To: Handling robot team
Subject: Kick-off, robot for mould changing

Our bottling customers still change blow moulds by hand. The moulds are heavy, the bay is tight and backs suffer. We will build a floor-mounted six-axis robot arm with a mould gripper, to stand between magazine and machine. Plan on 400 a year.

**Load**
- 80 kg at the tool flange, with its centre of mass up to 150 mm ahead of the flange and 100 mm off its axis, for later tools.
- This gripper: moulds up to 15 kg, moved at up to 2.5 g. Each has a 30 mm stud with a collar of 60 mm diameter, 10 mm thick, and is reached from the side.
- No axis may sink and no mould may fall when power or air fails.

**Motion**
- Wrist centre at least 1,200 mm from the vertical axis, with no dead sector around the base.
- At least 175°/s on the three main axes, 250°/s on the next two and 355°/s at the tool.
- Tool tilt of 110° each way.
- Repeatability of 0.3 mm.

**Fitting in**
- At most 650 kg, for the customers' lifting gear.
- The base, with feet and plugs, may cover 750 by 600 mm.
- The cell's steel frame takes four M20 anchors on a 388 by 436 mm rectangle. Feet may be welded to it.
- Tool flange to ISO 9409-1-100-6-M8.
- The controller has its own cabinet and 400 V three-phase drives. Its leads end in heavy-duty plugs of sizes 24B and 16B.
- The machine's wall offers 6 bar air and 24 V.

**Surroundings and service**
- Indoors, with splashed water and oil but no hosing.
- A fitter must be able to change the wrist without taking the rest of the arm apart.

**Cost**
Aim for a works cost of 22,000 euros without the controller. Processes and suppliers are open.

The designer's answer:

**Eighty kilograms at full stretch**

The shoulder sits 150 mm ahead of the vertical axis. The lower arm is 605 mm long. The wrist centre lies 580 mm along the forearm and 170 mm below the elbow, so 604 mm from it. Full reach is 150 + 605 + 604 = 1,359 mm. At the required 1,200 mm the elbow is still bent by about 60°, clear of the straight position where control is poor.

The flange is 175 mm beyond the wrist centre, so the load's centre is up to √(325² + 100²) = 340 mm from that centre and 1,549 mm from the shoulder: 80 × 9.81 × 1.549 = 1,216 Nm. I estimate another 1,300 Nm for the links. J2 must therefore hold about 2,500 Nm, and J3 about 1,000 Nm by the same sum. At the wrist the lever is those 340 mm, so J4 and J5 see 267 Nm plus the hand's own weight. J6 sees 78 Nm.

**No counterweight and no parallel link**

A counterweight for the links alone, on a 0.5 m lever, would weigh 1,300 / (9.81 × 0.5) = 265 kg and break the 650 kg limit. A parallel link would bring the J3 motor and reducer, 32 kg together, down to the turret, but that saves at most 32 × 9.81 × 0.605 = 190 Nm of J2's 2,500 and adds a rod and its bearings. I put six rotary joints in series and let the J2 drive carry the weight.

**Motors and reducers**

Each joint has a bought cycloidal reducer whose main bearings are also the joint's bearings; only J5 has one more, on the hand's other side. With 80% efficiency, stall torque at the joint is:

- J1: 30 Nm × 120.6 × 0.8 = 2,890 Nm; reducer rated 1,960 Nm.
- J2: 30 × 121 × 0.8 = 2,900 Nm; reducer 3,130 Nm.
- J3: 15 × 111 × 0.8 = 1,330 Nm; reducer 1,176 Nm.
- J4: 5.5 × 91.8 × 0.8 = 404 Nm; reducer 380 Nm.
- J5: 5.5 × 92 × 0.8 = 405 Nm, since its 93:1 reducer turns by its case; reducer 380 Nm.
- J6: 5.5 × 63 × 0.8 = 277 Nm; reducer 240 Nm.

J1 carries no weight and could take a smaller motor. The cost aim decides for the J2 motor there too, and for one motor type on all three wrist axes: three types instead of six. Every motor has a spring-applied brake.

**Turning right round**

A motor in line with J1 would block the centre and send the cables around the outside through a full turn. I use a hollow reducer, with the motor beside it on the turret, driving through 27 and 93 teeth of module 2.5. A fixed pipe of 62 mm bore takes the cables up the middle.

A fixed stop pin would cost nearly 6° at each end. This pin swings 26° to either side, so the turret reaches 180° each way before the dog is held.

**Wrist motors under the elbow**

Motors for J5 and J6 in the wrist would put 10.7 kg at the end of the forearm: 10.7 × 9.81 × 0.604 = 63 Nm more on J3, and a body 185 mm long beside the tool. Instead, all three wrist motors share one plate under the elbow. The 170 mm drop makes the room: the highest wrist motor ends 97 mm above the forearm's axis and the J3 motor starts at 129 mm.

The price is a gear train. A tube drives J5 through mitre gears. A shaft inside it drives J6 through two smaller mitre pairs and a spur pair. The axes are coupled, and the controller must correct for that.

**A wrist that slides off**

Tube and shaft each have a splined joint in the neck. With the outside lines and eight M8 screws undone, the wrist slides forward. On refitting, a 68 mm nose guides it over the last 36 mm, and the splines meet only in the last 22 mm. Lip seals keep forearm and wrist grease apart.

**Holding the mould by its collar**

Clamping the stud alone would trust a moving 15 kg mould to friction. The fingers slide on from the side like a fork, and the collar lies in their slots. A slot is 17 mm high with a 6 mm pad, which leaves 11 mm for the 10 mm collar. Lifting at 2.5 g, each finger carries (2.5 + 1) × 9.81 × 7.5 = 258 N. Vee pads centre the stud. Springs keep 300 N of grip without air, and the valve releases only when powered. With its stud level, though, the mould can pull sideways with (2.5 + 1) × 9.81 × 15 = 515 N, more than even the 500 N with air, so the gripper needs a spring-set jaw lock that lets the jaws close but not open until opening air frees it. Its strength and weight are to be worked out.

**Castings, bar and sheet at 400 a year**

Sand casting suits this number: patterns are cheap beside dies, and cores give hollow links. Base, turret, lower arm, neck and wrist are ductile iron. At its waist the lower arm is a box of 176 by about 90 mm with 13 mm side walls, and J2's 7,000 Nm peak stresses it to about 30 MPa.

Elbow casing, gear case and the cast covers are A356 aluminium. In iron, the elbow would gain an estimated 40 kg and take some 240 Nm of J2's 400 Nm reserve.

Gears are 16MnCr5, case-hardened. The spur gears' flanks are then ground and the mitre gears lapped in pairs, by outside firms. Shafts are C45, but for the J6 pinion shaft in 16MnCr5, and are turned from bright bar or tube. Flat covers and brackets are laser-cut, which needs no press tools. Motor plate, fingers and adapter are milled from 6061.

**Cables and air**

The harness climbs through the J1 pipe, a guide beside the shoulder, the hollow arm and the J3 pipe. It is clamped on both sides of J1, J2 and J3, so that J1's half turn spreads over 440 mm of loose cores. Both sockets sit on the rear plate. On a side wall between the anchors, their hoods would bring the width to 258 + 252 + 5 + 116 = 631 mm, over the limit. Gripper air and signals come from the wall in an outside conduit.

The harness goes in from below, so the base is cast open there, and splashes off the floor would reach the backs of the sockets. A 3 mm sheet on eleven M6 screws, set in sealant, shuts it. The pads on the frame measure 76 by 80 mm: at 150 mm long they would reach 63 mm under the openings, and the sheet could not lap the sole there.

**Building it**

The base stands on a trestle, open from below. Turret with J1 reducer, J2 drive, lower arm, elbow, wrist motors with gear case, neck and bench-built wrist follow in that order, then harness and covers, with the sheet under the base last. Each grease room has its own filling and outlet ports.

**Check against the brief**

- Payload: met on holding torque at every axis. Link weights and the reducers' tilting loads are to be tested.
- Mould, 15 kg at 2.5 g: carried by the collar when hanging, but not yet held with its stud level, for want of the jaw lock; grip to be tested.
- Power or air failure: not met for a moving mould until the jaws lock; otherwise brakes, springs and valve provide for it; the brakes' holding torque is to be tested.
- Reach: met, 1,359 mm. Dead sector: none, ±180°.
- Speed: 175, 250 and 355°/s lie within the motors' speeds; with the full load they are to be tested. The tightest motor is J2's, at 175/6 × 121 = 3,529 of 3,600 rpm.
- Tilt: met at 110°. The bare flange reaches 125° each way, where the housing's rim passes the wrist's stem by under 2 mm; with this gripper it is about 120°, as its valve then nears the neck.
- Repeatability: to be tested. J1's gear play gives 0.125 / 116 / 35 × (1,359 + 175) = 0.05 mm at the stretched flange.
- Mass: met, 580 kg estimated.
- Footprint: met, 674 by 516 mm.
- Anchors (into four pads welded to the frame), flange, plugs, 400 V, air and 24 V: met.
- Splash: not met yet, and to be tested. Grease rooms are sealed and a sheet shuts the base from below, but the cable way is open at the motor hood's side toward the J2 motor, along the hood's edge at the turret and at a 3 mm gap at the shoulder. A separate side plate with glands for the J2 motor's leads, a sealing strip along the hood's edge and a lip ring at the shoulder must shut it. Their seats and the leads' way through are to be worked out; the J1 motor's warmth is then to be tested too.
- Wrist change: met. The gear case stays shut, but the neck's grease lies open meanwhile.
- Cost: not costed. Shared motors, sand castings and laser-cut sheet serve it; milling mitre teeth gap by gap works against it.

The J2 and J3 stop pads do not bear a hit at full speed and load. After one they are replaced. A loaded arm could run on past them, so stronger buffers and seats must be worked out and tested; they may cost some travel. J1's stop pin has no buffer at all, and at 175°/s the stretched load alone brings ½ × 80 × (3.05 × 1.70)² = 1,075 J. A buffer on the dog, with pin and lip to suit, belongs to the same work.

Weak spots to be closed before release:

- The conduit bends tighter than its rating near the ends of J4 and J6, which shortens its life. A wider loop or less travel on these axes must bring it within the rating.
- The controller must bar poses that put the wrist into base or turret.
- The hand's second bearing sees an estimated 5 kN against about 6.2 kN static rating. Its peak load and life are still to be calculated; if the load is too high or the life too short, a larger one goes in.
- Thick places in the turret may hold shrinkage cavities; first castings are to be cut open.

The model that follows still lacks the jaw lock, the splash covers at hood and shoulder, the stronger stops and a conduit that bends within its rating. We will not release it without all four.

design.py (build123d, millimetres) builds the pieces and their assembly, and ends with product, the parts list, where each made piece names the folder of its shop programs. Its other words: bodies: what moves as one, the first standing still; joins: how the copies of a body hold; joints: a tree, each at 0 in the pose drawn; stops: copies that meet at the end of a range; couples: gears, screws, belts and cables; followers: pushed along until they touch; order: each copy with the way it comes from, and how far; show: about six seconds of the product at work; stands: false if it is held, hung or bolted down; mounted: what a wall, door or bench holds; pushed: stays until it is moved on; yearly: how many are made in a year; spec: the ratings, loads, sizes and flows of such a product; drives: what moves each axis; tools: tool points with their payload; harnesses: wires and cables with their ends, holds and runs, cut to length. Part 1 of 5:

FILE: design.py
"""Short-armed six-axis handling robot with a mould gripper and its conduit."""
import math
from dataclasses import dataclass, field
from functools import cache

from build123d import *


# ---------------------------------------------------------------- axes and pose
PAD_H = 30
SHOULDER_X, SHOULDER_Z = -150, 565
ARM_L = 605
ELBOW_DROP = 170  # the forearm's axis passes below the elbow
FOREARM_L = 580
FLANGE_L = 175
PAYLOAD, MOULD = 80, 15  # kg: at the tool flange, and the most that this gripper may carry
LEAN, RISE = 45, 26.5
SHOULDER = (SHOULDER_X, SHOULDER_Z)
ELBOW_AXIS = (0, ELBOW_DROP)
COVER_SLOPE = 40
J3_RANGE, J3_OVERRUN = (-277, 28), 3
J3_STOPS = (J3_RANGE[0] - J3_OVERRUN, J3_RANGE[1] + J3_OVERRUN)  # where the elbow's pads meet the dog on the arm, before the wrist can reach the shoulder
LUG_RADII, LUG_ANGLES, LUG_TOP, LUG_PAD = (157, 200), (18.5, 36.5), 123, 12  # the elbow's stop lug: about the J3 axis, below the forearm's direction
LUG_PAD_L, LUG_PAD_W, DOG_FOOT = 38, 22, 97  # lug and dog each cover the whole pad

SIDE = Rot(90, 0, 0)  # a side view: x to the rear, y up, z toward the lower arm's side
FLIP = Rot(180, 0, 0)
BASE = Pos(0, 0, PAD_H)
GUIDE = BASE * Pos(SHOULDER_X, 0, SHOULDER_Z) * SIDE
ARM = GUIDE * Rot(0, 0, 90 - LEAN)
ARM_END = ARM * Pos(ARM_L, 0)
ELBOW_HUB = ARM_END * Rot(0, 0, LEAN - 90 - RISE)
ELBOW = ELBOW_HUB * Pos(0, -ELBOW_DROP)
SLANT = Pos(128, 38) * Rot(0, 0, COVER_SLOPE) * SIDE  # the wrist motor cover's joint, in the elbow casing
FORE = ELBOW * Plane((0, 0, 0), x_dir=(0, 1, 0), z_dir=(-1, 0, 0)).location  # z along the forearm, x up
WRIST = FORE * Pos(0, 0, FOREARM_L)
HAND = WRIST * Rot(0, -RISE, 0)

# ---------------------------------------------------------------- shop practice
DRAFT = 1.2
STOCK = 3  # on machined faces of castings
PRESS, PLAY, SNUG, N7 = 0.02, 0.03, 0.005, 0.016  # on the radius; N7: how much a tight bearing seat is under size
PITCH = {3: 0.5, 4: 0.7, 5: 0.8, 6: 1, 8: 1.25, 10: 1.5, 12: 1.75, 16: 2, 20: 2.5}
TAP_DRILL = {3: 2.5, 4: 3.3, 5: 4.2, 6: 5, 8: 6.8, 10: 8.5, 12: 10.2, 16: 14, 20: 17.5}
CLEAR = {3: 3.4, 4: 4.5, 5: 5.5, 6: 6.6, 8: 9, 10: 11, 12: 13.5, 16: 17.5, 20: 24}
HEAD = {3: (5.5, 2.5), 4: (7, 3), 5: (8.5, 4), 6: (10, 5), 8: (13, 6), 10: (16, 8), 12: (18, 10), 16: (24, 14), 20: (30, 17)}  # ISO 4762: across, key
KEY = {10: (3, 3, 14, 1.8, 1.4), 12: (4, 4, 14, 2.5, 1.8), 22: (6, 6, 32, 3.5, 2.8), 24: (8, 7, 32, 4, 3.3), 25: (5, 5, 16, 3, 2.3), 32: (10, 8, 32, 5, 3.3)}  # DIN 6885 by shaft (the 25 tube takes a smaller key): wide, high, long, deep in shaft and hub
NUT = {8: (13, 6.8), 16: (24, 14.8)}  # ISO 4032: across, high
SLOT_PLAY, SLOT_TRAVEL = 0.02, 1  # each way from a dowel: across its slot, and along it
SPOT_STOCK = 2  # on the cast seats of screw heads
SHEET, THICK_SHEET, LID_T = 3.04, 4.76, 6.35
PLUG, PLUG_PITCH, PLUG_L, PLUG_TAPER = 8, 1, 8, 1 / 16  # grease plugs DIN 906: the taper binds and seals in a parallel thread, DIN 158


# ---------------------------------------------------------------- outlines
def polar(r, angle, centre=(0, 0)):
    return centre[0] + r * math.cos(math.radians(angle)), centre[1] + r * math.sin(math.radians(angle))


def ring(r, count, first=0, centre=(0, 0)):
    return [polar(r, first + 360 * k / count, centre) for k in range(count)]


def grid(xs, ys):
    return [(x, y) for x in xs for y in ys]


def corners(*points):
    """An outline is a list of circles (x, y, r), anticlockwise, joined by tangents; r < 0 is a hollow. This gives it from corners (x, y, radius)."""
    circles = []
    for before, (x, y, r), after in zip(points[-1:] + points, points, points[1:] + points[:1]):
        a, b = (Vector(p[0] - x, p[1] - y).normalized() for p in (before, after))
        centre = Vector(x, y) + (a + b) * (r / abs(a.cross(b).Z))
        circles.append((centre.X, centre.Y, math.copysign(r, b.cross(a).Z)))
    return circles


def oblong(x0, x1, y0, y1, r):
    return corners((x0, y0, r), (x1, y0, r), (x1, y1, r), (x0, y1, r))


def sector(inner, outer, first, last, r, centre):
    return corners(*((*polar(radius, angle, centre), r) for radius, angle in ((inner, first), (outer, first), (outer, last), (inner, last))))


def arcs(outline, inset=0):
    """The outline's arcs in turn: centre, signed radius, start and end."""
    circles, ways = [(Vector(x, y), r - inset) for x, y, r in outline], []
    for (a, ra), (b, rb) in zip(circles, circles[1:] + circles[:1]):
        angle = math.atan2((b - a).Y, (b - a).X) - math.acos((ra - rb) / (b - a).length)
        ways.append(Vector(math.cos(angle), math.sin(angle)))
    return [(c, r, c + ways[k - 1] * r, c + ways[k] * r) for k, (c, r) in enumerate(circles)]


def face_of(outline, inset=0):
    with BuildSketch() as sketch:
        if len(outline) == 1:
            with Locations(outline[0][:2]):
                Circle(outline[0][2] - inset)
        else:
            bends = arcs(outline, inset)
            with BuildLine():
                for before, (_, _, start, end) in zip(bends[-1:] + bends, bends):
                    Line(before[3], start)
                    TangentArc(start, end, tangent=start - before[3])
            make_face()
    return sketch.face()


# ---------------------------------------------------------------- bodies
AXES = {"X": Axis.X, "Y": Axis.Y, "Z": Axis.Z}


def plane(axis, level):
    """The sketch plane across an axis: (y, z), (x, z) or (x, y)."""
    return {"X": Plane.YZ.offset(level), "Y": Plane.XZ.offset(-level), "Z": Plane.XY.offset(level)}[axis]


def block(outline, axis, start, end, edge=0, draft=DRAFT, inset=0):
    """The outline drawn along an axis with draft; edge rounds its far end."""
    with BuildPart() as body:
        near = plane(axis, start) * face_of(outline, inset)
        if draft:
            loft([near, plane(axis, end) * face_of(outline, inset + abs(end - start) * math.tan(math.radians(draft)))], ruled=True)
        else:
            extrude(near, end - start, dir=AXES[axis].direction)
        if edge:
            fillet(body.faces().sort_by(AXES[axis])[-1 if end > start else 0].edges(), edge)
    return body.part


def prism(outline, axis, start, end, edge=0, inset=0):
    return block(outline, axis, start, end, edge, 0, inset)


def blended(body, boss, radius):
    """The two as one, with a fillet in every hollow crease between them."""
    with BuildPart() as both:
        add(body)
        add(boss)
        fillet([e for e in new_edges(body, boss, combined=both.part) if e.length > 0.01], radius)
    return both.part


def broken(profile, size):
    """A turned section (r, z) with its square outer corners chamfered."""
    turn = sum(a[0] * b[1] - a[1] * b[0] for a, b in zip(profile, profile[1:] + profile[:1]))
    points = []
    for before, p, after in zip(profile[-1:] + profile, profile, profile[1:] + profile[:1]):
        a, b = Vector(before) - Vector(p), Vector(after) - Vector(p)
        c = min(size, math.floor(4 * min(a.length, b.length)) / 10)
        if c and p[0] and abs(a.dot(b)) < 1e-6 and b.cross(a).Z * turn > 0:
            points += [tuple(Vector(p) + way.normalized() * c)[:2] for way in (a, b)]
        else:
            points.append(p)
    return points


def turned(profile, lead=0.5):
    """The section (r, z) revolved about z, with lead-in chamfers."""
    with BuildPart() as body:
        with BuildSketch(Plane.XZ):
            with BuildLine():
                Polyline(*broken(profile, lead), close=True)
            make_face()
        revolve(axis=Axis.Z)
    return body.part


def sleeve(bore, d, z0, z1):
    return [(bore / 2, z0), (d / 2, z0), (d / 2, z1), (bore / 2, z1)]


# ---------------------------------------------------------------- machined features
def spot(way, level, at=(0, 0)):
    """A place on the face that looks toward way ("+Z", "-Y", ...), with z out of it."""
    sketch = plane(way[1], level)
    return Plane(sketch.from_local_coords(at), x_dir=sketch.x_dir, z_dir=AXES[way[1]].direction * int(way[0] + "1")).location


@dataclass
class Flat:
    """A milled face: the stock over it goes, within the outline."""
    way: str
    level: float
    outline: list
    stock: float = STOCK
    frame: Location = field(default_factory=Location)

    def cutters(self):
        return [self.frame * prism(self.outline, self.way[1], self.level, self.level + int(self.way[0] + "1") * (self.stock + 1))]


@dataclass
class Seat:
    """A bored seat with its lead-in; rough is the diameter that is open before it is cut."""
    way: str
    level: float
    d: float
    depth: float
    at: tuple = (0, 0)
    rough: float = 0
    lead: float = 0.5
    frame: Location = field(default_factory=Location)

    def cutters(self):
        r = self.d / 2
        mouth = [(r, -self.lead), (r + self.lead, 0)] if self.lead else [(r, 0)]
        return [self.frame * spot(self.way, self.level, self.at) * turned([(0, -self.depth), (r, -self.depth), *mouth, (0, 0)], 0)]


@dataclass
class Holes:
    """Holes from a face: "drill", "flat" (bottomed), "ream" or "tap". sunk: diameter and height of a spot face or counterbore over it;
    fine: the pitch of a fine thread; passage: how deep the tap drill goes on."""
    way: str
    level: float
    points: list
    d: float
    depth: float
    kind: str = "drill"
    sunk: tuple = None
    frame: Location = field(default_factory=Location)
    fine: float = 0
    passage: float = 0

    def pitch(self):
        return self.fine or PITCH[self.d]

    def places(self, lift=0):
        return [self.frame * spot(self.way, self.level, p) * Pos(0, 0, lift) for p in self.points]

    def drilled(self):
        """The drill's diameter, and the depth that its full diameter reaches."""
        if self.kind == "tap":
            return self.d - self.fine if self.fine else TAP_DRILL[self.d], max(self.depth + 2 * self.pitch(), self.passage)
        return (self.d - 0.2, self.depth + 1) if self.kind == "ream" else (self.d, self.depth)

    def cutters(self):
        drill, deep = self.drilled()
        section = [(0, -deep - (0 if self.kind == "flat" else 0.3 * drill)), (drill / 2, -deep)]
        if drill < self.d:
            section += [(drill / 2, -self.depth), (self.d / 2, -self.depth)]
        section += [(self.d / 2, 0)] + ([(self.sunk[0] / 2, 0), (self.sunk[0] / 2, self.sunk[1]), (0, self.sunk[1])] if self.sunk else [(0, 0)])
        hole = turned(section, 0)
        return [place * hole for place in self.places()]

    def threads(self):
        return [{"male": False, "d": self.d, "pitch": self.pitch(), "from": tuple(a.position), "to": tuple(b.position)} for a, b in zip(self.places(), self.places(-self.depth))]


@dataclass
class DowelSlot:
    """A slot with its lead-in. It points toward the pilot or dowel that places the piece, so that its own dowel sets only the angle"""
    way: str
    level: float
    at: tuple
    toward: tuple
    d: float
    depth: float
    lead: float = 0.5
    frame: Location = field(default_factory=Location)

    def places(self):
        return [self.frame * spot(self.way, self.level, self.at)]

    def outline(self):
        along = (Vector(self.toward) - Vector(self.at)).normalized() * SLOT_TRAVEL
        return [(self.at[0] + side * along.X, self.at[1] + side * along.Y, self.d / 2 + SLOT_PLAY) for side in (-1, 1)]

    def cutters(self):
        axis, out = self.way[1], int(self.way[0] + "1")
        mouth = block(self.outline(), axis, self.level, self.level - out * self.lead, draft=45, inset=-self.lead)
        return [self.frame * (prism(self.outline(), axis, self.level, self.level - out * self.depth) + mouth)]


def tapped(way, level, points, d, depth, **more):
    return Holes(way, level, points, d, depth, "tap", **more)


def plugged(way, level, points, passage, **more):
    """Grease ports: drilled through the wall, and tapped at the mouth for a taper plug."""
    return tapped(way, level, points, PLUG, PLUG_L + 2 * PLUG_PITCH, fine=PLUG_PITCH, passage=passage, **more)


def cutters(features):
    return [cutter for feature in features.values() for cutter in feature.cutters()]


# ---------------------------------------------------------------- drives
@dataclass(frozen=True)
class Motor:
    square: float
    pilot: float
    bolt_circle: float
    bolt: int
    flange: float
    shaft: int
    shaft_l: float
    end_screw: int
    stator_l: float
    brake_l: float
    encoder_l: float
    brake_d: float
    sockets: tuple  # power and encoder: diameter, plug
    socket_r: float

    def bolts(self, centre=(0, 0), turn=0):
        return ring(self.bolt_circle / 2, 4, 45 + turn, centre)

    def across_corners(self):
        """The frame's corners are cut back for the screws' heads."""
        return self.bolt_circle - HEAD[self.bolt][0] - 3


MAIN_MOTOR = Motor(174, 114.3, 200, 12, 18, 32, 56, 8, 150, 50, 40, 108, ((26, "M23 6"), (16, "M12 8")), 71)
ELBOW_MOTOR = Motor(130, 110, 145, 8, 12, 24, 54, 8, 150, 40, 35, 80, ((22, "M17 7"), (16, "M12 8")), 53)
WRIST_MOTOR = Motor(90, 80, 100, 6, 10, 22, 50, 6, 120, 35, 30, 54, ((19, "Mini-Fit 2x3"), (16, "Micro-Fit 2x4")), 38)
J1_MODULE, J1_PINION_Z, J1_WHEEL_Z, J1_MOTOR_TURN = 2.5, 27, 93, 62
J3_MODULE, J3_PINION_Z, J3_WHEEL_Z, J3_MOTOR_TURN = 2.5, 25, 75, 11.25
WRIST_MODULE, WRIST_PINION_Z, J4_WHEEL_Z, SHAFT_WHEEL_Z, TRANSFER_Z = 1.5, 40, 72, 40, 56
MITRE_MODULE, LARGE_MITRE_Z, SMALL_MITRE_Z = 2, 26, 18
REDUCTION = {"J1": 35, "J2": 121, "J3": 37, "J4": 51, "J5": 93, "J6": 63}
J1_MOTOR_AT = polar(J1_MODULE * (J1_PINION_Z + J1_WHEEL_Z) / 2, J1_MOTOR_TURN)
J3_MOTOR_AT = polar(J3_MODULE * (J3_PINION_Z + J3_WHEEL_Z) / 2, J3_MOTOR_TURN, ELBOW_AXIS)
J4_MOTOR_AT = polar(WRIST_MODULE * (WRIST_PINION_Z + J4_WHEEL_Z) / 2, 120)
J5_MOTOR_AT = polar(WRIST_MODULE * (WRIST_PINION_Z + SHAFT_WHEEL_Z) / 2, 200)
J6_MOTOR_AT = polar(WRIST_MODULE * (WRIST_PINION_Z + SHAFT_WHEEL_Z) / 2, 30)
WRIST_MOTORS_AT = (J4_MOTOR_AT, J5_MOTOR_AT, J6_MOTOR_AT)
TRANSFER_L = WRIST_MODULE * TRANSFER_Z

# Bolt circles of the reducers' cases and carriers
J1_CASE_BOLTS = ring(172, 12, J1_MOTOR_TURN + 15)
J1_CARRIER_BOLTS, J1_DOWEL = ring(105, 9, 20), polar(105, 0)
J2_CASE_BOLTS = ring(152, 16, 11.25)
J2_OUTER_BOLTS = [polar(105, side * (66 + 12.5 * k)) for side in (1, -1) for k in range(-2, 3)] + [polar(105, 180 + 12.5 * (k - 1.5)) for k in range(4)]
J2_INNER_BOLTS, J2_DOWEL = [polar(80, group + side) for group in (62, 180, -62) for side in (-10, 10)], polar(80, -120)
J3_CASE_BOLTS = ring(116, 16, J3_MOTOR_TURN + 33.75)[:14]
J3_CARRIER_BOLTS, J3_DOWEL = ring(62, 9), polar(62, 20)
J1_PORT, J2_PORT, J3_PORT = (0, 129), polar(100, 134), polar(69, -60)  # grease passages through the carriers
J4_CASE_BOLTS = ring(86, 12, 15)
J4_CARRIER_BOLTS = ring(68, 12, 15)
NECK_BOLTS = [polar(51, 90 * k + 45 + side) for k in range(4) for side in (-13, 13)]
J5_CASE_BOLTS = ring(77, 16, 11.25)
J5_CARRIER_BOLTS = [polar(42, 90 + side * angle) for side in (1, -1) for angle in (18, 52, 86, 120)]
J5_CAP_BOLTS = ring(63, 8, 22.5)
J6_CASE_BOLTS = [polar(73, 90 * k + 45 + side) for k in range(4) for side in (-9, 9)]
J6_CARRIER_BOLTS = ring(41, 6, 15)
TOOL_BOLTS, TOOL_DOWEL = ring(50, 6, 30), [polar(50, 0)]  # ISO 9409-1-100-6-M8


def about(centre, points):
    return [(centre[0] + x, centre[1] + y) for x, y in points]


# ---------------------------------------------------------------- base
ANCHOR_X, ANCHOR_Y, FOOT_H = 194, 218, 28
BASE_FRONT, BASE_REAR, BASE_HALF, WING_HALF, DECK_Z, J1_SEAT_Z = -222, 325, 192, 252, 165, 195
PANEL_X, PIVOT_BOSS_X = BASE_REAR + 5, BASE_REAR + 3
PANEL_BOLTS = grid((-133, 0, 133), (20, 144))
BASE_SHEET_BOLTS = grid((-214,), (-140, 0, 140)) + grid((317,), (-205, -70, 70, 205)) + grid((-75, 50), (-244, 244))
STOP_X, STOP_Z, STOP_SWING, STOP_R = 268, 161, 26, 13  # the J1 stop pin swings aside, so that the turret passes half a turn each way
HUMP_Z, HUMP_PAD_Z = J1_SEAT_Z - 1, J1_SEAT_Z + 2
BASE_RAW = HUMP_PAD_Z + STOCK  # the raw seat stands over the pads, so that the casting can lie on it
BASE_CLIPS, CLIP_RIB_Z = grid((135, 185), (18,)), 56  # low, so that the harness twists over a long stretch
J1_PIPE_FIT, J3_PIPE_FIT = 72, 52
EYE_X, EYE_Y, EYE_LEDGE_Z, LIFT_Z, EYE_SWING = -118, 226, 132, 126, 27  # eyebolts DIN 580 M12: their rings swing on 27 as they are screwed in
OUTLET_Y, OUTLET_Z = 199, 160
BASE_CUTS = {
    "sole": Flat("-Z", 0, oblong(BASE_FRONT - 3, PANEL_X + 3, -WING_HALF - 3, WING_HALF + 3, 2)),
    "seat": Flat("+Z", J1_SEAT_Z, [(0, 0, 165)], BASE_RAW - J1_SEAT_Z),
    "pilot": Seat("+Z", J1_SEAT_Z, 140, 6, rough=60, lead=1),
    "pipe collar": Seat("-Z", 146, 80, 4, rough=60, lead=0),
    "pipe": Seat("-Z", 150, J1_PIPE_FIT, 40, rough=60),
    "anchors": Holes("+Z", FOOT_H - 2, grid((-ANCHOR_X, ANCHOR_X), (-ANCHOR_Y, ANCHOR_Y)), CLEAR[20], FOOT_H - 1.7, "flat", (42, 3)),
    "carrier": Holes("-Z", 150, J1_CARRIER_BOLTS, CLEAR[16], 45.3, "flat", (28, 4)),
    "dowel": DowelSlot("+Z", J1_SEAT_Z, J1_DOWEL, (0, 0), 12, 15),
    "J1 drain": Holes("+Z", J1_SEAT_Z, [J1_PORT], 10, J1_SEAT_Z - OUTLET_Z + 2),  # grease goes in through the turret's roof, down through the reducer and out here
    "J1 outlet": plugged("+Y", OUTLET_Y, [(0, OUTLET_Z)], OUTLET_Y - J1_PORT[1] - 2.5),
    "tooling": Holes("+Z", DECK_Z, grid((-180, 150), (-145, 145)), 9, 20),  # plugged afterwards
    "rear eyebolts": tapped("+Z", LIFT_Z - 2, grid((262,), (-EYE_Y, EYE_Y)), 12, 22, sunk=(32, 3)),
    "front eyebolts": tapped("+Z", EYE_LEDGE_Z - 2, grid((EYE_X,), (-EYE_Y, EYE_Y)), 12, 32, sunk=(32, 3)),
    "hump pads": tapped("+Z", HUMP_PAD_Z, grid((284,), (-113, 113)), 6, 10),
    "stop pivot": Holes("+X", PIVOT_BOSS_X, [(0, STOP_Z)], 10, 89),
    "clips": tapped("-Z", CLIP_RIB_Z, BASE_CLIPS, 6, 14),
    "inner earth": tapped("-Z", 148, [(240, -52)], 6, 14),
    "panel": tapped("+X", PANEL_X, PANEL_BOLTS, 6, 12),
    "base sheet": tapped("-Z", 0, BASE_SHEET_BOLTS, 6, 12),
    "near side": tapped("-Y", -WING_HALF, grid((288,), (22, 48, 104)), 8, 14),
}


def stop_pocket():
    """The leaning pin lies on the lip at either end."""
    sine, cosine = polar(1, 90 - STOP_SWING)
    lip = ((HUMP_Z - STOP_Z) * sine + STOP_R) / cosine
    vee = corners((-11, STOP_Z - 16, 4), (11, STOP_Z - 16, 4), (2 * lip - 11, 2 * HUMP_Z - STOP_Z + 16, 1), (11 - 2 * lip, 2 * HUMP_Z - STOP_Z + 16, 1))
    return prism(vee, "X", STOP_X - 20, STOP_X + 20) & block(oblong(STOP_X - 16, STOP_X + 16, -70, 70, 4), "Z", HUMP_Z + 4, STOP_Z - 20, draft=2)


@cache
def base_skin():
    wing = [(-152, -WING_HALF, 14), (127, -WING_HALF, 14), (127, -212, 8), (160, -176, 14)]
    with BuildPart() as wings:
        add(block(corners(*wing, *((x, -y, r) for x, y, r in wing[::-1])), "Z", -STOCK, DECK_Z - 5, 6))
        for side in (-1, 1):  # the eyebolts' ledges reach back to the body
            add(block(oblong(-170, EYE_X + EYE_SWING + 6, *sorted((side * 170, side * 280)), 8), "Z", 170, EYE_LEDGE_Z, 3, draft=3), mode=Mode.SUBTRACT)
    with BuildPart() as base:
        body = block(oblong(BASE_FRONT, BASE_REAR, -BASE_HALF, BASE_HALF, 18), "Z", -STOCK, DECK_Z, 8)
        add(blended(body, block([(0, 0, 176)], "Z", DECK_Z - 2, BASE_RAW, draft=25), 5))
        add(wings.part)
        feet = corners((BASE_FRONT - 1, 22 - WING_HALF, 8), (BASE_FRONT + 22, 2 - WING_HALF, 8), (250, 2 - WING_HALF, 8), (250, WING_HALF - 2, 8), (BASE_FRONT + 22, WING_HALF - 2, 8), (BASE_FRONT - 1, WING_HALF - 22, 8))
        add(block(feet, "Z", -STOCK, FOOT_H, 3))
        add(block(oblong(233, BASE_REAR + 1, -WING_HALF, WING_HALF, 9), "Z", -STOCK, 126, 4))  # lifting blocks
        hump = prism(corners((-186, 150, 1), (186, 150, 1), (185, 170, 5), (166, HUMP_Z, 6), (-166, HUMP_Z, 6), (-185, 170, 5)), "X", 180, 330)
        add(hump & prism(corners((188, 150, 1), (319, 150, 1), (318, 170, 5), (308, 200, 1), (192, 200, 1)), "Y", -200, 200))
        add(stop_pocket(), mode=Mode.SUBTRACT)
        for side in (-1, 1):
            notch = corners((-85, 182, 1), (-25, 118, 10), (33, 118, 10), (98, 182, 1))
            ramp = corners((168, 190, 1), (230, 100, 1), (280, 100, 1), (280, 190, 1))
            add(prism(notch, "Y", side * 170, side * 270) & Rot(0, 0, 90 - side * 90) * prism(ramp, "X", -120, 120), mode=Mode.SUBTRACT)
            rib = corners((150, 110, 1), (222, 110, 1), (183, 171, 4), (150, 171, 1))
            add(Pos(311, 0) * Rot(0, 0, 90 - side * 90) * (prism(rib, "X", -15, 15) & block(oblong(-11, 11, 140, 230, 3), "Z", 110, 180)))  # from the hump down to the lifting block
            add(block(oblong(-12, 12, *sorted((side * 160, side * 200)), 5), "Z", 110, 176, 2))  # pad for the J1 zero mark
            add(block(oblong(254, 302, *sorted((side * 86, side * 140)), 5), "Z", HUMP_Z - 2, HUMP_PAD_Z, 1.5))
        add(prism(oblong(-143, 143, 10, 154, 8), "X", BASE_REAR - 12, PANEL_X))
        add(block(oblong(BASE_REAR - 16, PIVOT_BOSS_X, -12, 12, 3), "Z", STOP_Z - 12, STOP_Z + 11, 2))  # a flat boss for the stop pin's pivot
    return base.part


@cache
def base_room():
    with BuildPart() as room:
        add(block(oblong(BASE_FRONT + 15, BASE_REAR - 15, -166, 166, 22), "Z", -40, 148, 10))
        add(block(oblong(STOP_X - 23, STOP_X + 23, -24, 24, 8), "Z", 150, 138, 3, draft=10), mode=Mode.SUBTRACT)  # under the stop pin's pocket
        add(block(oblong(BASE_CLIPS[0][0] - 13, BASE_CLIPS[1][0] + 13, 8, 28, 6), "Z", 150, CLIP_RIB_Z), mode=Mode.SUBTRACT)
        add(block(oblong(-137, 112, 14 - WING_HALF, WING_HALF - 14, 16), "Z", -40, 104, 10))
        for side in (-1, 1):
            add(block(oblong(206, 296, *sorted((side * 76, side * 156)), 14), "Z", 120, 178, 8))
        add(block(oblong(250, BASE_REAR - 16, 24 - WING_HALF, WING_HALF - 24, 14), "Z", -40, 94, 10))
        add(prism(oblong(-123, 123, 30, 134, 12), "X", BASE_REAR - 40, PANEL_X + 10))
        add(prism([(0, 0, 30)], "Z", 140, J1_SEAT_Z + 10))
    return room.part


def make_base():
    with BuildPart() as base:
        add(base_skin())
        add(base_room(), mode=Mode.SUBTRACT)
        add(cutters(BASE_CUTS), mode=Mode.SUBTRACT)
    return base.part


# ---------------------------------------------------------------- turret
SKIRT_R, SKIRT_Z, J1_SEAL_Z, PEDESTAL_Z, J1_MOTOR_Z = 215, 272, 325, 346, 350
CHEEK_R, CHEEK_Y, CHEEK_BACK, J2_SEAT_Y, J2_MOTOR_Y = 172, -58, 16, -70, 30
DUCT_X, DUCT_Z, DUCT_END, DUCT_TOP = 68, 378, -228, 422
LEDGE_Z, INLET_AT, INLET_Z = 358, (153, -16), 341
DUCT_BOLTS = grid((DUCT_X - 31, DUCT_X + 27), (DUCT_Z - 31, DUCT_Z + 31))
DUCT_PLATE_BOLTS = grid((DUCT_X - 31, DUCT_X + 31), (-207, -97))
SIDE_PLATE_BOLTS = grid((40, 117), (438, 547))
HOOD_BOLTS = [(192, 34), (190, 240), (-38, 244)]
BUFFER_TILT, BUFFER_Y, SEAT_SIDE, SEAT_WALL, WINDOW_FLOOR = 15, -92, -116, 12, -68
BUFFER_SEAT = Pos(-212, 0, 346) * Rot(0, BUFFER_TILT - 90, 0)  # z along the front buffer's stem, whose shoulder bears on the casting
FRONT_BUFFER = BASE * BUFFER_SEAT * Pos(0, BUFFER_Y)
DOG_R = 201
DOG_BOLTS = [polar(DOG_R, 180 + turn) for turn in (-17, -6, 6, 17)]
SPARE_DOG_BOLTS = [polar(DOG_R, 15 * k) for k in (8, 15, 16, 18, 21, 22, 23)]  # for a second dog that narrows J1's range
TURRET_CLIP = (-18, 530)
REAR_BUFFER = Pos(SHOULDER_X, 0, SHOULDER_Z) * SIDE * Rot(0, 0, 28)  # lies as the arm does just past its rear limit
REAR_BUFFER_FOOT = corners((195, -110, 3), (222, -124, 6), (249, -126, 3), (249, -84, 3), (195, -84, 3))
REAR_BUFFER_BOLTS, REAR_BUFFER_DOWELS = grid((208, 236), (-97,)), [(221, -112), (239, -115)]
TURRET_CUTS = {
    "sole": Flat("-Z", SKIRT_Z, [(0, 0, SKIRT_R + 2)]),
    "J1 pilot": Seat("-Z", SKIRT_Z, 310, 9, rough=300, lead=1),
    "seal": Seat("-Z", J1_SEAL_Z, 90, 10, rough=76, lead=1),
    "J1 case": tapped("-Z", SKIRT_Z, J1_CASE_BOLTS, 12, 23),
    "stop dog": tapped("-Z", SKIRT_Z, DOG_BOLTS, 10, 13.5),
    "spare dog": tapped("-Z", SKIRT_Z, SPARE_DOG_BOLTS, 10, 31),
    "tooling": Holes("-Z", SKIRT_Z - STOCK, [polar(DOG_R, 135), polar(DOG_R, 255)], 9, 32),
    "J1 motor seat": Flat("+Z", J1_MOTOR_Z, corners((-45, 70, 10), (30, 24, 10), (185, 24, 10), (185, 250, 10), (-45, 250, 10))),
    "J1 motor pilot": Seat("+Z", J1_MOTOR_Z, MAIN_MOTOR.pilot, 4, J1_MOTOR_AT, 70),
    "J1 pinion": Seat("+Z", J1_MOTOR_Z - 4, 76, 67, J1_MOTOR_AT, 70, 0),
    "J1 motor": tapped("+Z", J1_MOTOR_Z, MAIN_MOTOR.bolts(J1_MOTOR_AT, J1_MOTOR_TURN), 12, 20),
    "hood": tapped("+Z", PEDESTAL_Z, HOOD_BOLTS, 8, 18),
    "duct top": Flat("+Z", DUCT_TOP, oblong(DUCT_X - 52, DUCT_X + 52, -245, -86, 10), 5),
    "duct plate": tapped("+Z", DUCT_TOP, DUCT_PLATE_BOLTS, 6, 10),
    "ledge": tapped("+Z", LEDGE_Z - 2, [(-135, BUFFER_Y)], 10, 19, sunk=(18, 3)),
    "duct clip": tapped("+Z", DUCT_Z - 26, [(DUCT_X + 5, -150)], 6, 12),
    "J2 face": Flat("-Y", J2_SEAT_Y, [(*SHOULDER, CHEEK_R + 2)]),
    "J2 pilot": Seat("-Y", J2_SEAT_Y, 276, 13, SHOULDER, 268, 1),
    "J2 case": tapped("-Y", J2_SEAT_Y, about(SHOULDER, J2_CASE_BOLTS), 12, 23),
    "duct end": Flat("-Y", DUCT_END, oblong(DUCT_X - 50, DUCT_X + 50, DUCT_Z - 55, DUCT_Z + 55, 2)),
    "guide": tapped("-Y", DUCT_END, DUCT_BOLTS, 6, 13),
    "side plate": tapped("-Y", CHEEK_Y - 2, SIDE_PLATE_BOLTS, 6, 10),
    "buffer pad": Flat("+Z", 2 - CHEEK_Y, oblong(189, 255, -132, -78, 10), frame=REAR_BUFFER),
    "rear buffer": tapped("+Z", 2 - CHEEK_Y, REAR_BUFFER_BOLTS, 12, 27, frame=REAR_BUFFER),
    "buffer dowels": Holes("+Z", 2 - CHEEK_Y, REAR_BUFFER_DOWELS, 12, 15, "ream", frame=REAR_BUFFER),
    "stem seat": Flat("-Y", WINDOW_FLOOR, oblong(-50, 50, 0, 24, 10), WINDOW_FLOOR - SEAT_SIDE, BUFFER_SEAT),
    "nut window": Flat("-Y", WINDOW_FLOOR, oblong(-22, 22, -SEAT_WALL - 34, -SEAT_WALL, 8.2), WINDOW_FLOOR - SEAT_SIDE, BUFFER_SEAT),
    "stem": Holes("+Z", STOCK, [(0, BUFFER_Y)], CLEAR[16], STOCK + SEAT_WALL + 1, frame=BUFFER_SEAT),
    "J2 motor seat": Flat("+Y", J2_MOTOR_Y, oblong(SHOULDER_X - 92, SHOULDER_X + 92, SHOULDER_Z - 92, SHOULDER_Z + 92, 2)),
    "J2 motor pilot": Seat("+Y", J2_MOTOR_Y, MAIN_MOTOR.pilot, 4, SHOULDER, 108),
    "J2 motor": tapped("+Y", J2_MOTOR_Y, MAIN_MOTOR.bolts(SHOULDER), 12, 21),
    "grease": plugged("+Y", CHEEK_BACK, [polar(118, angle, SHOULDER) for angle in (0, 90, 180)], 24),
    "J1 inlet": tapped("+Z", INLET_Z - 2, [INLET_AT], 8, 14, sunk=(18, 3), passage=46),
    "clip": tapped("+Y", CHEEK_BACK + 4, [TURRET_CLIP], 6, 10),
}


@cache
def turret_skin():
    def seat(up):
        return tuple((BUFFER_SEAT * Pos(up, 0, STOCK)).position)[::2]

    cheek = [(*SHOULDER, CHEEK_R - 6), (-520, 300, -280), (-178, 312, 16), (116, 312, 16), (107, 578, 25)]
    with BuildPart() as turret:
        add(turned([(0, SKIRT_Z - STOCK), (SKIRT_R, SKIRT_Z - STOCK), (SKIRT_R, 284), (212, 288), (205, 290), (199, 299), (190, 302), (0, 322)], 0))
        add(prism([(0, 0, 133)], "Z", 296, J1_SEAL_Z + 10, 8))  # over the centre gear
        add(block(cheek, "Y", 0, CHEEK_Y, 8))
        add(block(cheek, "Y", 0, CHEEK_BACK - 1, 3))
        add(block([(*SHOULDER, CHEEK_R)], "Y", 0, J2_SEAT_Y - STOCK, 5))
        add(block([(*SHOULDER, CHEEK_R)], "Y", 0, CHEEK_BACK, 8))
        add(block(oblong(SHOULDER_X - 88, SHOULDER_X + 88, SHOULDER_Z - 88, SHOULDER_Z + 88, 16), "Y", 0, J2_MOTOR_Y + STOCK))
        zero_mark = [(*polar(170, 97, SHOULDER), 8), (*polar(170, 110, SHOULDER), 8)]
        add(block(zero_mark, "Y", 0, J2_SEAT_Y + 2, 3))
        add(block(oblong(30, 127, 428, 557, 8), "Y", -40, CHEEK_Y - 2))
        add(REAR_BUFFER * block(REAR_BUFFER_FOOT, "Z", 30, 2 + STOCK - CHEEK_Y, inset=-0.6))
        add(block([(*TURRET_CLIP, 9)], "Y", 2, CHEEK_BACK + 4))
        plinth = corners((-118, 292, 8), (60, 292, 8), (60, 388, 12), (-108, 388, 12))
        add(block(plinth, "Y", 0, -145, 5))
        add(block(oblong(-95, -15, 318, 366, 8), "Y", -146, -138, 3, draft=10), mode=Mode.SUBTRACT)
        buttress = corners((*seat(-36), 5), (-176, 292, 8), (-100, 292, 4), (-100, LEDGE_Z, 4), (-146, LEDGE_Z, 4), (-153, 368, 8), (*seat(36), 5))  # the front buffer's seat
        add(block(buttress, "Y", -40, SEAT_SIDE, 3, inset=-1.1))
        add(prism(oblong(INLET_AT[0] - 28, INLET_AT[0] + 16, INLET_AT[1] - 16, 10, 5), "Z", 296, INLET_Z, 2))
        add(block(oblong(DUCT_X - 46, DUCT_X + 46, DUCT_Z - 50, DUCT_TOP + 7, 14), "Y", 0, DUCT_END - STOCK))
        add(block(oblong(DUCT_X - 36, DUCT_X + 36, 286, DUCT_Z, 10), "Y", 0, -176, 5))
        pedestal = corners((-62, 0, 1), (212, 0, 1), (206, 260, 30), (-56, 260, 30))
        add(prism(pedestal, "Z", PEDESTAL_Z - 22, PEDESTAL_Z))
        add(prism(corners((120, -0.5, 1), (204, -0.5, 4), (199, 56, 8), (120, 56, 1)), "Z", 286, PEDESTAL_Z - 10))
        add(prism([(*J1_MOTOR_AT, 52), (0, 60, 59), (110, 45, 44)], "Z", 286, PEDESTAL_Z - 10))
        add(prism(corners(*[(*polar(122, J1_MOTOR_TURN + 45 + 90 * k, J1_MOTOR_AT), 24) for k in range(4)]), "Z", PEDESTAL_Z - 2, J1_MOTOR_Z + STOCK) & prism(oblong(-60, 200, 26, 260, 1), "Z", 340, 360))
        for x in (-172, -104):  # ribs behind the cheek
            add(block(oblong(x - 9, x + 9, 280, 470, 5), "Y", 0, 110) & prism(corners((0, 296, 1), (100, 296, 1), (100, 312, 20), (16, 460, 1), (0, 460, 1)), "X", x - 12, x + 12))
    return turret.part


@cache
def turret_rooms():
    with BuildPart() as gears:
        add(prism([(0, 0, 150)], "Z", SKIRT_Z - 10, 288))
        add(block([(0, 0, 150)], "Z", 288, 300, draft=60))
        add(prism([(130, INLET_AT[1], 10), (*INLET_AT, 7)], "Z", 285, 296, 3))  # under the grease inlet
        add(prism([(0, 0, 123)], "Z", 298, J1_SEAL_Z - 6, 3))
        add(prism([(0, 0, 80)], "Z", 298, J1_SEAL_Z, 5))
        add(prism([(0, 0, 38)], "Z", 320, PEDESTAL_Z + 1))
        add(prism([(*J1_MOTOR_AT, 35)], "Z", J1_MOTOR_Z - 71, J1_MOTOR_Z + 5))
    with BuildPart() as cables:
        add(prism([(-32, PEDESTAL_Z + 10, 10), (110, PEDESTAL_Z + 10, 10), (104, 574, 16), (34, 600, 10), (*SHOULDER, -CHEEK_R - 2), (-32, 415, 10)], "Y", CHEEK_BACK + 8, CHEEK_Y + 16, 3))
        add(prism(oblong(-100, 24, PEDESTAL_Z - 6, 374, 10), "Y", -10, -124, 6))
        add(prism([(-190, 360, 22), (-60, 360, 22), (-55, 400, 14), (-200, 394, 14)], "Y", 1, CHEEK_Y + 15, 6))
        add(prism(oblong(50, 107, 446, 539, 12), "Y", -30, CHEEK_Y - 15))
        add(prism(oblong(DUCT_X - 27, DUCT_X + 23, DUCT_Z - 26, DUCT_Z + 28, 10), "Y", -30, DUCT_END - 15))
        add(prism(oblong(DUCT_X - 22, DUCT_X + 22, -198, -106, 10), "Z", DUCT_Z, DUCT_TOP + 15))
        add(REAR_BUFFER * prism(REAR_BUFFER_FOOT, "Z", 50, 26, inset=-3), mode=Mode.SUBTRACT)
    with BuildPart() as shoulder:
        add(prism([(*SHOULDER, 134)], "Y", J2_SEAT_Y - 15, -4, 5))
        add(prism([(*SHOULDER, 54)], "Y", -10, J2_MOTOR_Y + 15))
    return [gears.part, cables.part, shoulder.part]


def make_turret():
    with BuildPart() as turret:
        add(turret_skin())
        add(turret_rooms(), mode=Mode.SUBTRACT)
        add(cutters(TURRET_CUTS), mode=Mode.SUBTRACT)
    return turret.part


HOOD_WALL, HOOD_X, HOOD_Y, HOOD_KNEE, HOOD_TOP = 5, -54, 18, 420, 626
HOOD_SEAT, HOOD_LUG_ROOTS = 11, [(160, 56), (160, 206), (-10, 214)]
HOOD_CUTS = {"lugs": Holes("+Z", PEDESTAL_Z + HOOD_SEAT, HOOD_BOLTS, CLEAR[8], HOOD_SEAT + 0.3, sunk=(18, SPOT_STOCK))}


def hood_body(wall):
    """The faceted hood, or with a wall the room in it. Rows: height, where the slanted side starts, rear, where the slant ends, far side, draft."""
    rows = [(PEDESTAL_Z - 6, 94, 206, 109, 257, 1.5), (HOOD_KNEE, 70, 260, 120, 260, 0), (574, 70, 260, 120, 260, 3.2), (HOOD_TOP - wall, 62, 212, 116, 234, 4.5)]
    with BuildPart() as hood:
        sections = []
        for z, start, rear, end, far, draft in rows:
            plan = corners(*((*p, 14) for p in ((-80, -30), (start, -30), (rear, end), (rear, 165), (140, far), (4, far), (-80, 180))))
            sections.append(plane("Z", z) * face_of(plan, wall + draft))
        loft(sections, ruled=True)
        split(bisect_by=plane("Z", PEDESTAL_Z - wall))
        split(bisect_by=plane("Y", HOOD_Y - wall), keep=Keep.BOTTOM)
        split(bisect_by=plane("X", HOOD_X - wall))  # open toward the J2 motor
    return hood.part


@cache
def hood_skin():
    with BuildPart() as hood:
        add(hood_body(0))
        for (x, y), root in zip(HOOD_BOLTS, HOOD_LUG_ROOTS):
            add(prism([(x, y, 12), (*root, 16)], "Z", PEDESTAL_Z, PEDESTAL_Z + HOOD_SEAT - 1, 2))
            add(block([(x, y, 8.5)], "Z", PEDESTAL_Z + 2, PEDESTAL_Z + HOOD_SEAT + SPOT_STOCK, draft=3))  # a pad that is faced for the screw's head
    return hood.part


@cache
def hood_room():
    return hood_body(HOOD_WALL)


def make_motor_hood():
    with BuildPart() as hood:
        add(hood_skin())
        add(hood_room(), mode=Mode.SUBTRACT)
        add(cutters(HOOD_CUTS), mode=Mode.SUBTRACT)
    return hood.part


# ---------------------------------------------------------------- cable guide from the turret to the shoulder's axis
GUIDE_FLOOR, GUIDE_JOINT, GUIDE_TOP, GUIDE_WALL = -DUCT_END, 262, 284, 6
GUIDE_FOOT = corners((-25, -63, 1), (152, -240, 24), (264, -236, 30), (264, -142, 20), (230, -142, 10), (63, 25, 1))[1:-1]
GUIDE_OUTLINE = [(0, 0, 72), (*polar(140, -105), -60), *GUIDE_FOOT, (*polar(140, 15), -60)]
GUIDE_CLIP = (134, -112)
GUIDE_BOLTS = [polar(64, 45), polar(64, 135), polar(64, 225), (129, -53), (53, -129), (121, -197), (218, -141), (238, -229)]
GUIDE_CUTS = {
    "joint": Flat("+Z", GUIDE_JOINT, oblong(-75, 268, -244, 75, 2), 2),
    "lid": tapped("+Z", GUIDE_JOINT, GUIDE_BOLTS, 6, 13),
    "clip": tapped("+Z", GUIDE_FLOOR + 14, [GUIDE_CLIP], 6, 8),
    "duct": Holes("+Z", GUIDE_FLOOR + 5, about((-SHOULDER_X, -SHOULDER_Z), DUCT_BOLTS), CLEAR[6], 5.3, "flat", (12, 30)),
}
GUIDE_LID_CUTS = {
    "joint": Flat("-Z", GUIDE_JOINT, oblong(-75, 268, -244, 75, 2), 2),
    "screws": Holes("+Z", GUIDE_JOINT + 10, GUIDE_BOLTS, CLEAR[6], 10.3, "flat", (18, 13)),
}


@cache
def guide_skin():
    return block(GUIDE_OUTLINE, "Z", GUIDE_JOINT + 2, GUIDE_FLOOR, 3, draft=2)


@cache
def guide_room():
    x, z = DUCT_X - SHOULDER_X, DUCT_Z - SHOULDER_Z
    with BuildPart() as room:
        add(block(GUIDE_OUTLINE, "Z", GUIDE_JOINT + 3, GUIDE_FLOOR + GUIDE_WALL, 3, draft=2, inset=14))
        add(block([(*GUIDE_CLIP, 11)], "Z", GUIDE_FLOOR, GUIDE_FLOOR + 14, draft=5), mode=Mode.SUBTRACT)
        add(block([(0, 0, 48)], "Z", GUIDE_FLOOR + 8, GUIDE_FLOOR - 1, draft=5))
        add(block(oblong(x - 26, x + 22, z - 26, z + 26, 14), "Z", GUIDE_FLOOR + 8, GUIDE_FLOOR - 1, draft=5))
    return room.part


def make_cable_guide():
    with BuildPart() as guide:
        add(guide_skin())
        add(guide_room(), mode=Mode.SUBTRACT)
        add(cutters(GUIDE_CUTS), mode=Mode.SUBTRACT)
    return guide.part


def guide_lid_reliefs(wall):
    """What is taken from the lid's crown: the ledge along its upper edge, the notch at its foot, and a bevel along each side."""
    ledge = corners((114, -63, 9), (215, -164, 12), (290, -164, 9), (290, -27, 9), (150, -27, 9))
    steps = [block(outline, "Z", GUIDE_TOP + 1, GUIDE_JOINT + 11.5 - wall, draft=25, inset=-1.2 * wall) for outline in (ledge, oblong(220, 290, -260, -213, 12))]
    bevel = corners((49, GUIDE_TOP + 3, 1), (80, GUIDE_JOINT + 6, 1), (80, GUIDE_TOP + 3, 1))
    return [*steps, Rot(0, 0, -45) * prism(bevel, "X", -80, 140, inset=-wall), Rot(0, 0, 135) * prism(bevel, "X", -320, 80, inset=-wall)]


@cache
def guide_lid_skin():
    with BuildPart() as lid:
        add(block(GUIDE_OUTLINE, "Z", GUIDE_JOINT - 2, GUIDE_JOINT + 9, draft=2))
        add(block(GUIDE_OUTLINE, "Z", GUIDE_JOINT + 9, GUIDE_TOP, 4, draft=32, inset=1.5))
        add(guide_lid_reliefs(0), mode=Mode.SUBTRACT)
    return lid.part


@cache
def guide_lid_room():
    return block(GUIDE_OUTLINE, "Z", GUIDE_JOINT - 3, GUIDE_TOP - 5, draft=8, inset=17) - guide_lid_reliefs(5)


def make_guide_lid():
    with BuildPart() as lid:
        add(guide_lid_skin())
        add(guide_lid_room(), mode=Mode.SUBTRACT)
        add(cutters(GUIDE_LID_CUTS), mode=Mode.SUBTRACT)
    return lid.part


# ---------------------------------------------------------------- lower arm: x along it, z out from the robot's middle plane
ARM_PARTING, J2_FACE, J3_FACE, POCKET_FLOOR, ELBOW_FLOOR = 138, 110, 125, 132, 145
ARM_TOP, ACCESS_FACE, ELBOW_FACE, ARM_FLOOR = 221, 223, 202, 139
ARM_PLAN = [(0, 0, 152), (330, -688, -600), (520, -8, 100), (ARM_L, 0, 108), (520, 8, 100), (330, 688, -600)]
ARM_SIDE = corners((-200, 112, 1), (170, 112, 300), (300, 127, 300), (760, 127, 1), (760, 198, 1), (480, 198, 400), (290, ARM_TOP, 400), (100, ARM_TOP, 100), (-50, 178, 150), (-200, 178, 1))
ELBOW_PAD = [(490, -99, 14), (ARM_L, 0, 115), (490, 99, 14)]
ACCESS_X, ACCESS_HALF = 188, 73
ACCESS_BOLTS = grid((ACCESS_X - 63, ACCESS_X + 63), (-63, 63))
CORNER_BOLT, *ELBOW_COVER_BOLTS = [(x, side * y) for x, y in ((492, 98), (486, 65), (550, 102), (647, 88), (701, 31)) for side in (-1, 1)]  # the cover leaves one corner of its pad bare
ELBOW_OPENING = [(520, -60, 20), (ARM_L, 0, 89), (520, 68, 20)]
RIB_ANGLE, RIM_BOSS_R = 117, 140
ARM_CLIPS = grid((175, 518), (18,))
ELBOW_DOG = sector(LUG_RADII[0] - LUG_PAD, LUG_RADII[1] + LUG_PAD + 5, *(90 + LEAN - RISE + J3_STOPS[k] + LUG_ANGLES[k] for k in (1, 0)), LUG_PAD + 4, (ARM_L, 0))  # with the pads on it

ARM_CUTS = {
    "J2 face": Flat("-Z", J2_FACE, [(0, 0, 128)]),
    "J2 pilot": Seat("-Z", J2_FACE, 110, 6, lead=1),
    "J2 dowel": DowelSlot("-Z", J2_FACE, J2_DOWEL, (0, 0), 12, 15),
    "J3 face": Flat("-Z", J3_FACE, [(ARM_L, 0, 93)]),
    "J3 pilot": Seat("-Z", J3_FACE, 90, 6, (ARM_L, 0), 42, 1),
    "J3 dowel": DowelSlot("-Z", J3_FACE, (ARM_L + J3_DOWEL[0], J3_DOWEL[1]), (ARM_L, 0), 8, 12),
    "J2 outer": Holes("+Z", POCKET_FLOOR - 2, J2_OUTER_BOLTS, CLEAR[12], 25, sunk=(20, 12)),
    "J2 inner": Holes("+Z", POCKET_FLOOR - 2, J2_INNER_BOLTS, CLEAR[16], 25, sunk=(26, 12)),
    "grease": tapped("+Z", POCKET_FLOOR - 2, [J2_PORT], 8, 26, sunk=(18, 6)),
    "elbow grease": tapped("+Z", ELBOW_FLOOR - 2, about((ARM_L, 0), [J3_PORT]), 8, 24, sunk=(16, 4)),
    "hub": Flat("+Z", 225, [(0, 0, 68)]),
    "access pad": Flat("+Z", ACCESS_FACE, oblong(ACCESS_X - 80, ACCESS_X + 80, -80, 80, 2)),
    "access": tapped("+Z", ACCESS_FACE, ACCESS_BOLTS, 6, 10),
    "elbow rim": Flat("+Z", ELBOW_FACE, oblong(472, ARM_L + 118, -118, 118, 2)),
    "elbow cover": tapped("+Z", ELBOW_FACE, ELBOW_COVER_BOLTS, 6, 10),
    "elbow corner": tapped("+Z", ELBOW_FACE, [CORNER_BOLT], 6, 10),
    "J3 carrier": Holes("+Z", ELBOW_FLOOR - 2, about((ARM_L, 0), J3_CARRIER_BOLTS), CLEAR[12], 23, sunk=(21, 4)),
    "pipe collar": Seat("+Z", ELBOW_FLOOR + 1, 60, 3, (ARM_L, 0), 42, 0),
    "pipe": Seat("+Z", ELBOW_FLOOR - 2, J3_PIPE_FIT, 13, (ARM_L, 0), 42),
    "rim bosses": Holes("+Z", 186, [polar(RIM_BOSS_R, side * RIB_ANGLE) for side in (1, -1)], 9, 76),
    "elbow lug": Holes("+Z", 178, [(559, -126)], 9, 42),
    "drain": Holes("+Z", ELBOW_FLOOR, [(518, 72)], 8, 22),
    "clips": tapped("+Z", ARM_FLOOR, ARM_CLIPS, 6, 8),
    "earth": tapped("+Z", ARM_FLOOR, [(200, -30)], 6, 10),
}


@cache
def arm_skin():
    with BuildPart() as beam:
        add(block(ARM_PLAN, "Z", ARM_PARTING, 240))
        add(block(ARM_PLAN, "Z", ARM_PARTING, 100))
        add(prism(ARM_SIDE, "Y", -200, 200), mode=Mode.INTERSECT)
        fillet([e for e in beam.edges() if e.bounding_box().min.Z > ARM_PARTING + 5], 12)
        fillet([e for e in beam.edges() if e.bounding_box().max.Z < ARM_PARTING - 5], 9)
    with BuildPart() as arm:
        add(beam.part)
        for first, last in ((38, RIB_ANGLE - 8), (RIB_ANGLE + 8, 352 - RIB_ANGLE), (8 - RIB_ANGLE, -38)):  # bolt pockets
            ease = [5 if abs(angle) > 90 else 2 for angle in (first, last)]
            pocket = [(*polar(122.5, first), 12), (0, 0, 134), (*polar(122.5, last), 12), (*polar(77, last - ease[1]), 12), (0, 0, -64), (*polar(77, first + ease[0]), 12)]
            add(block(pocket, "Z", 230, POCKET_FLOOR, 4, draft=1.5), mode=Mode.SUBTRACT)
        add(block([(0, 0, 63)], "Z", 170, 225 + STOCK))
        for side in (1, -1):
            add(block([(*polar(RIM_BOSS_R, side * RIB_ANGLE), 16)], "Z", ARM_PARTING, 186, 3))
        add(block(oblong(ACCESS_X - 76, ACCESS_X + 76, -76, 76, 10), "Z", 205, ACCESS_FACE + STOCK))
        add(block(ELBOW_PAD, "Z", ARM_PARTING, ELBOW_FACE + STOCK))
        add(block(ELBOW_PAD, "Z", ARM_PARTING, J3_FACE + 1, 6))
        add(block([(0, 0, 125)], "Z", 120, J2_FACE - STOCK))
        add(block([(ARM_L, 0, 90)], "Z", 135, J3_FACE - STOCK))
        add(block(corners((160, 86, 5), (246, 76, 5), (238, 182, 6)), "Z", ARM_PARTING, 76, 3))  # the fin that meets the front buffer
        add(block(oblong(197, 247, -75, -41, 6), "Z", ARM_PARTING, 76, 3))  # the lug that meets the rear buffer
        add(block(corners((520, -100, 5), (560, -142, 10), (590, -100, 5)), "Z", ARM_PARTING, 178, 3))  # the lug beside the elbow
        add(block(ELBOW_DOG, "Z", ARM_PARTING - 4, DOG_FOOT, 2, inset=LUG_PAD - 0.25))
    return arm.part


@cache
def arm_room():
    plan = [(0, 0, 50), (70, -57, -30), (112, -37, -10), (146, -80, 20), (330, -688, -613), (520, -8, 82), (520, 8, 82), (330, 688, -613), (146, 80, 20), (112, 37, -10), (70, 57, -30)]
    side = corners((-70, 126, 1), (60, 126, 20), (120, ARM_FLOOR, 20), (535, ARM_FLOOR, 3), (535, 187, 3), (480, 187, 400), (290, ARM_TOP - 11, 400), (100, ARM_TOP - 11, 100), (-70, 161, 1))
    with BuildPart() as room:
        add(prism(plan, "Z", 120, 220))
        add(prism(side, "Y", -150, 150), mode=Mode.INTERSECT)
        add(prism([(0, 0, 52)], "Z", 240, 126, 6))
        add(prism(oblong(ACCESS_X - 52, ACCESS_X + 52, -52, 52, 16), "Z", 190, 240))
        add(prism(ELBOW_OPENING, "Z", 220, ELBOW_FLOOR, 6))
        add(prism([(ARM_L, 0, 21)], "Z", J3_FACE - 15, 150))
    return room.part


def make_lower_arm():
    with BuildPart() as arm:
        add(arm_skin())
        add(arm_room(), mode=Mode.SUBTRACT)
        add(cutters(ARM_CUTS), mode=Mode.SUBTRACT)
    return arm.part


# ---------------------------------------------------------------- elbow casing: x to the rear along the forearm, y up, z toward the arm
CASING_PARTING, CASING_NEAR, CASING_FAR, J3_SEAT, J3_SEAL_Z = 26, 76, -132, 78, 32
PLATE_Z, PLATE_T, SOCKET_FACE = 84, 16, -134
PLATE_BOLTS = [(-109, -75), (-103, 45), (-103, 118), (20, 118), (96, 118), (109, 54), (109, -10)]  # across the forearm: up, and away from the arm
RIB_BOLT, PLATE_TOP = (0, -78), 119  # that screw's head lies under the J4 reducer
PLATE_DOWELS = [(-103, 82), (58, 105)]
PLACING_DOWEL, CLOCKING_DOWEL = [(x, -y) for x, y in PLATE_DOWELS]  # on the casing's front
COVER_FLANGE = corners((-236, -146, 8), (135, -146, 8), (135, -50, 12), (74, 95, 12), (-236, 95, 8))
COVER_BOLTS = grid((-170, -84, -10, 60), (86,)) + grid((-180, -100, -20, 45), (-139,)) + grid((127,), (-115, -60))
SIDE_COVER_OUTLINE = [(-56, 124, 26), (176, 128, 30), (*J3_MOTOR_AT, 104), (0, ELBOW_DROP + 6, 120), (-92, 205, 30), (-92, 158, 28)]
SIDE_COVER_BOLTS = [(-56, 106), (60, 106), (176, 106), polar(96, 5, J3_MOTOR_AT), polar(96, 65, J3_MOTOR_AT), (55, 288), (-58, 272), (-113, 182)]
RAIL_Y, RAIL_LUGS, CASING_TOOLING = 311, (0, 122), [(-40, -50), (-45, 15), (45, 15)]
CLIP_BRACKET_Y = ELBOW_DROP + 56
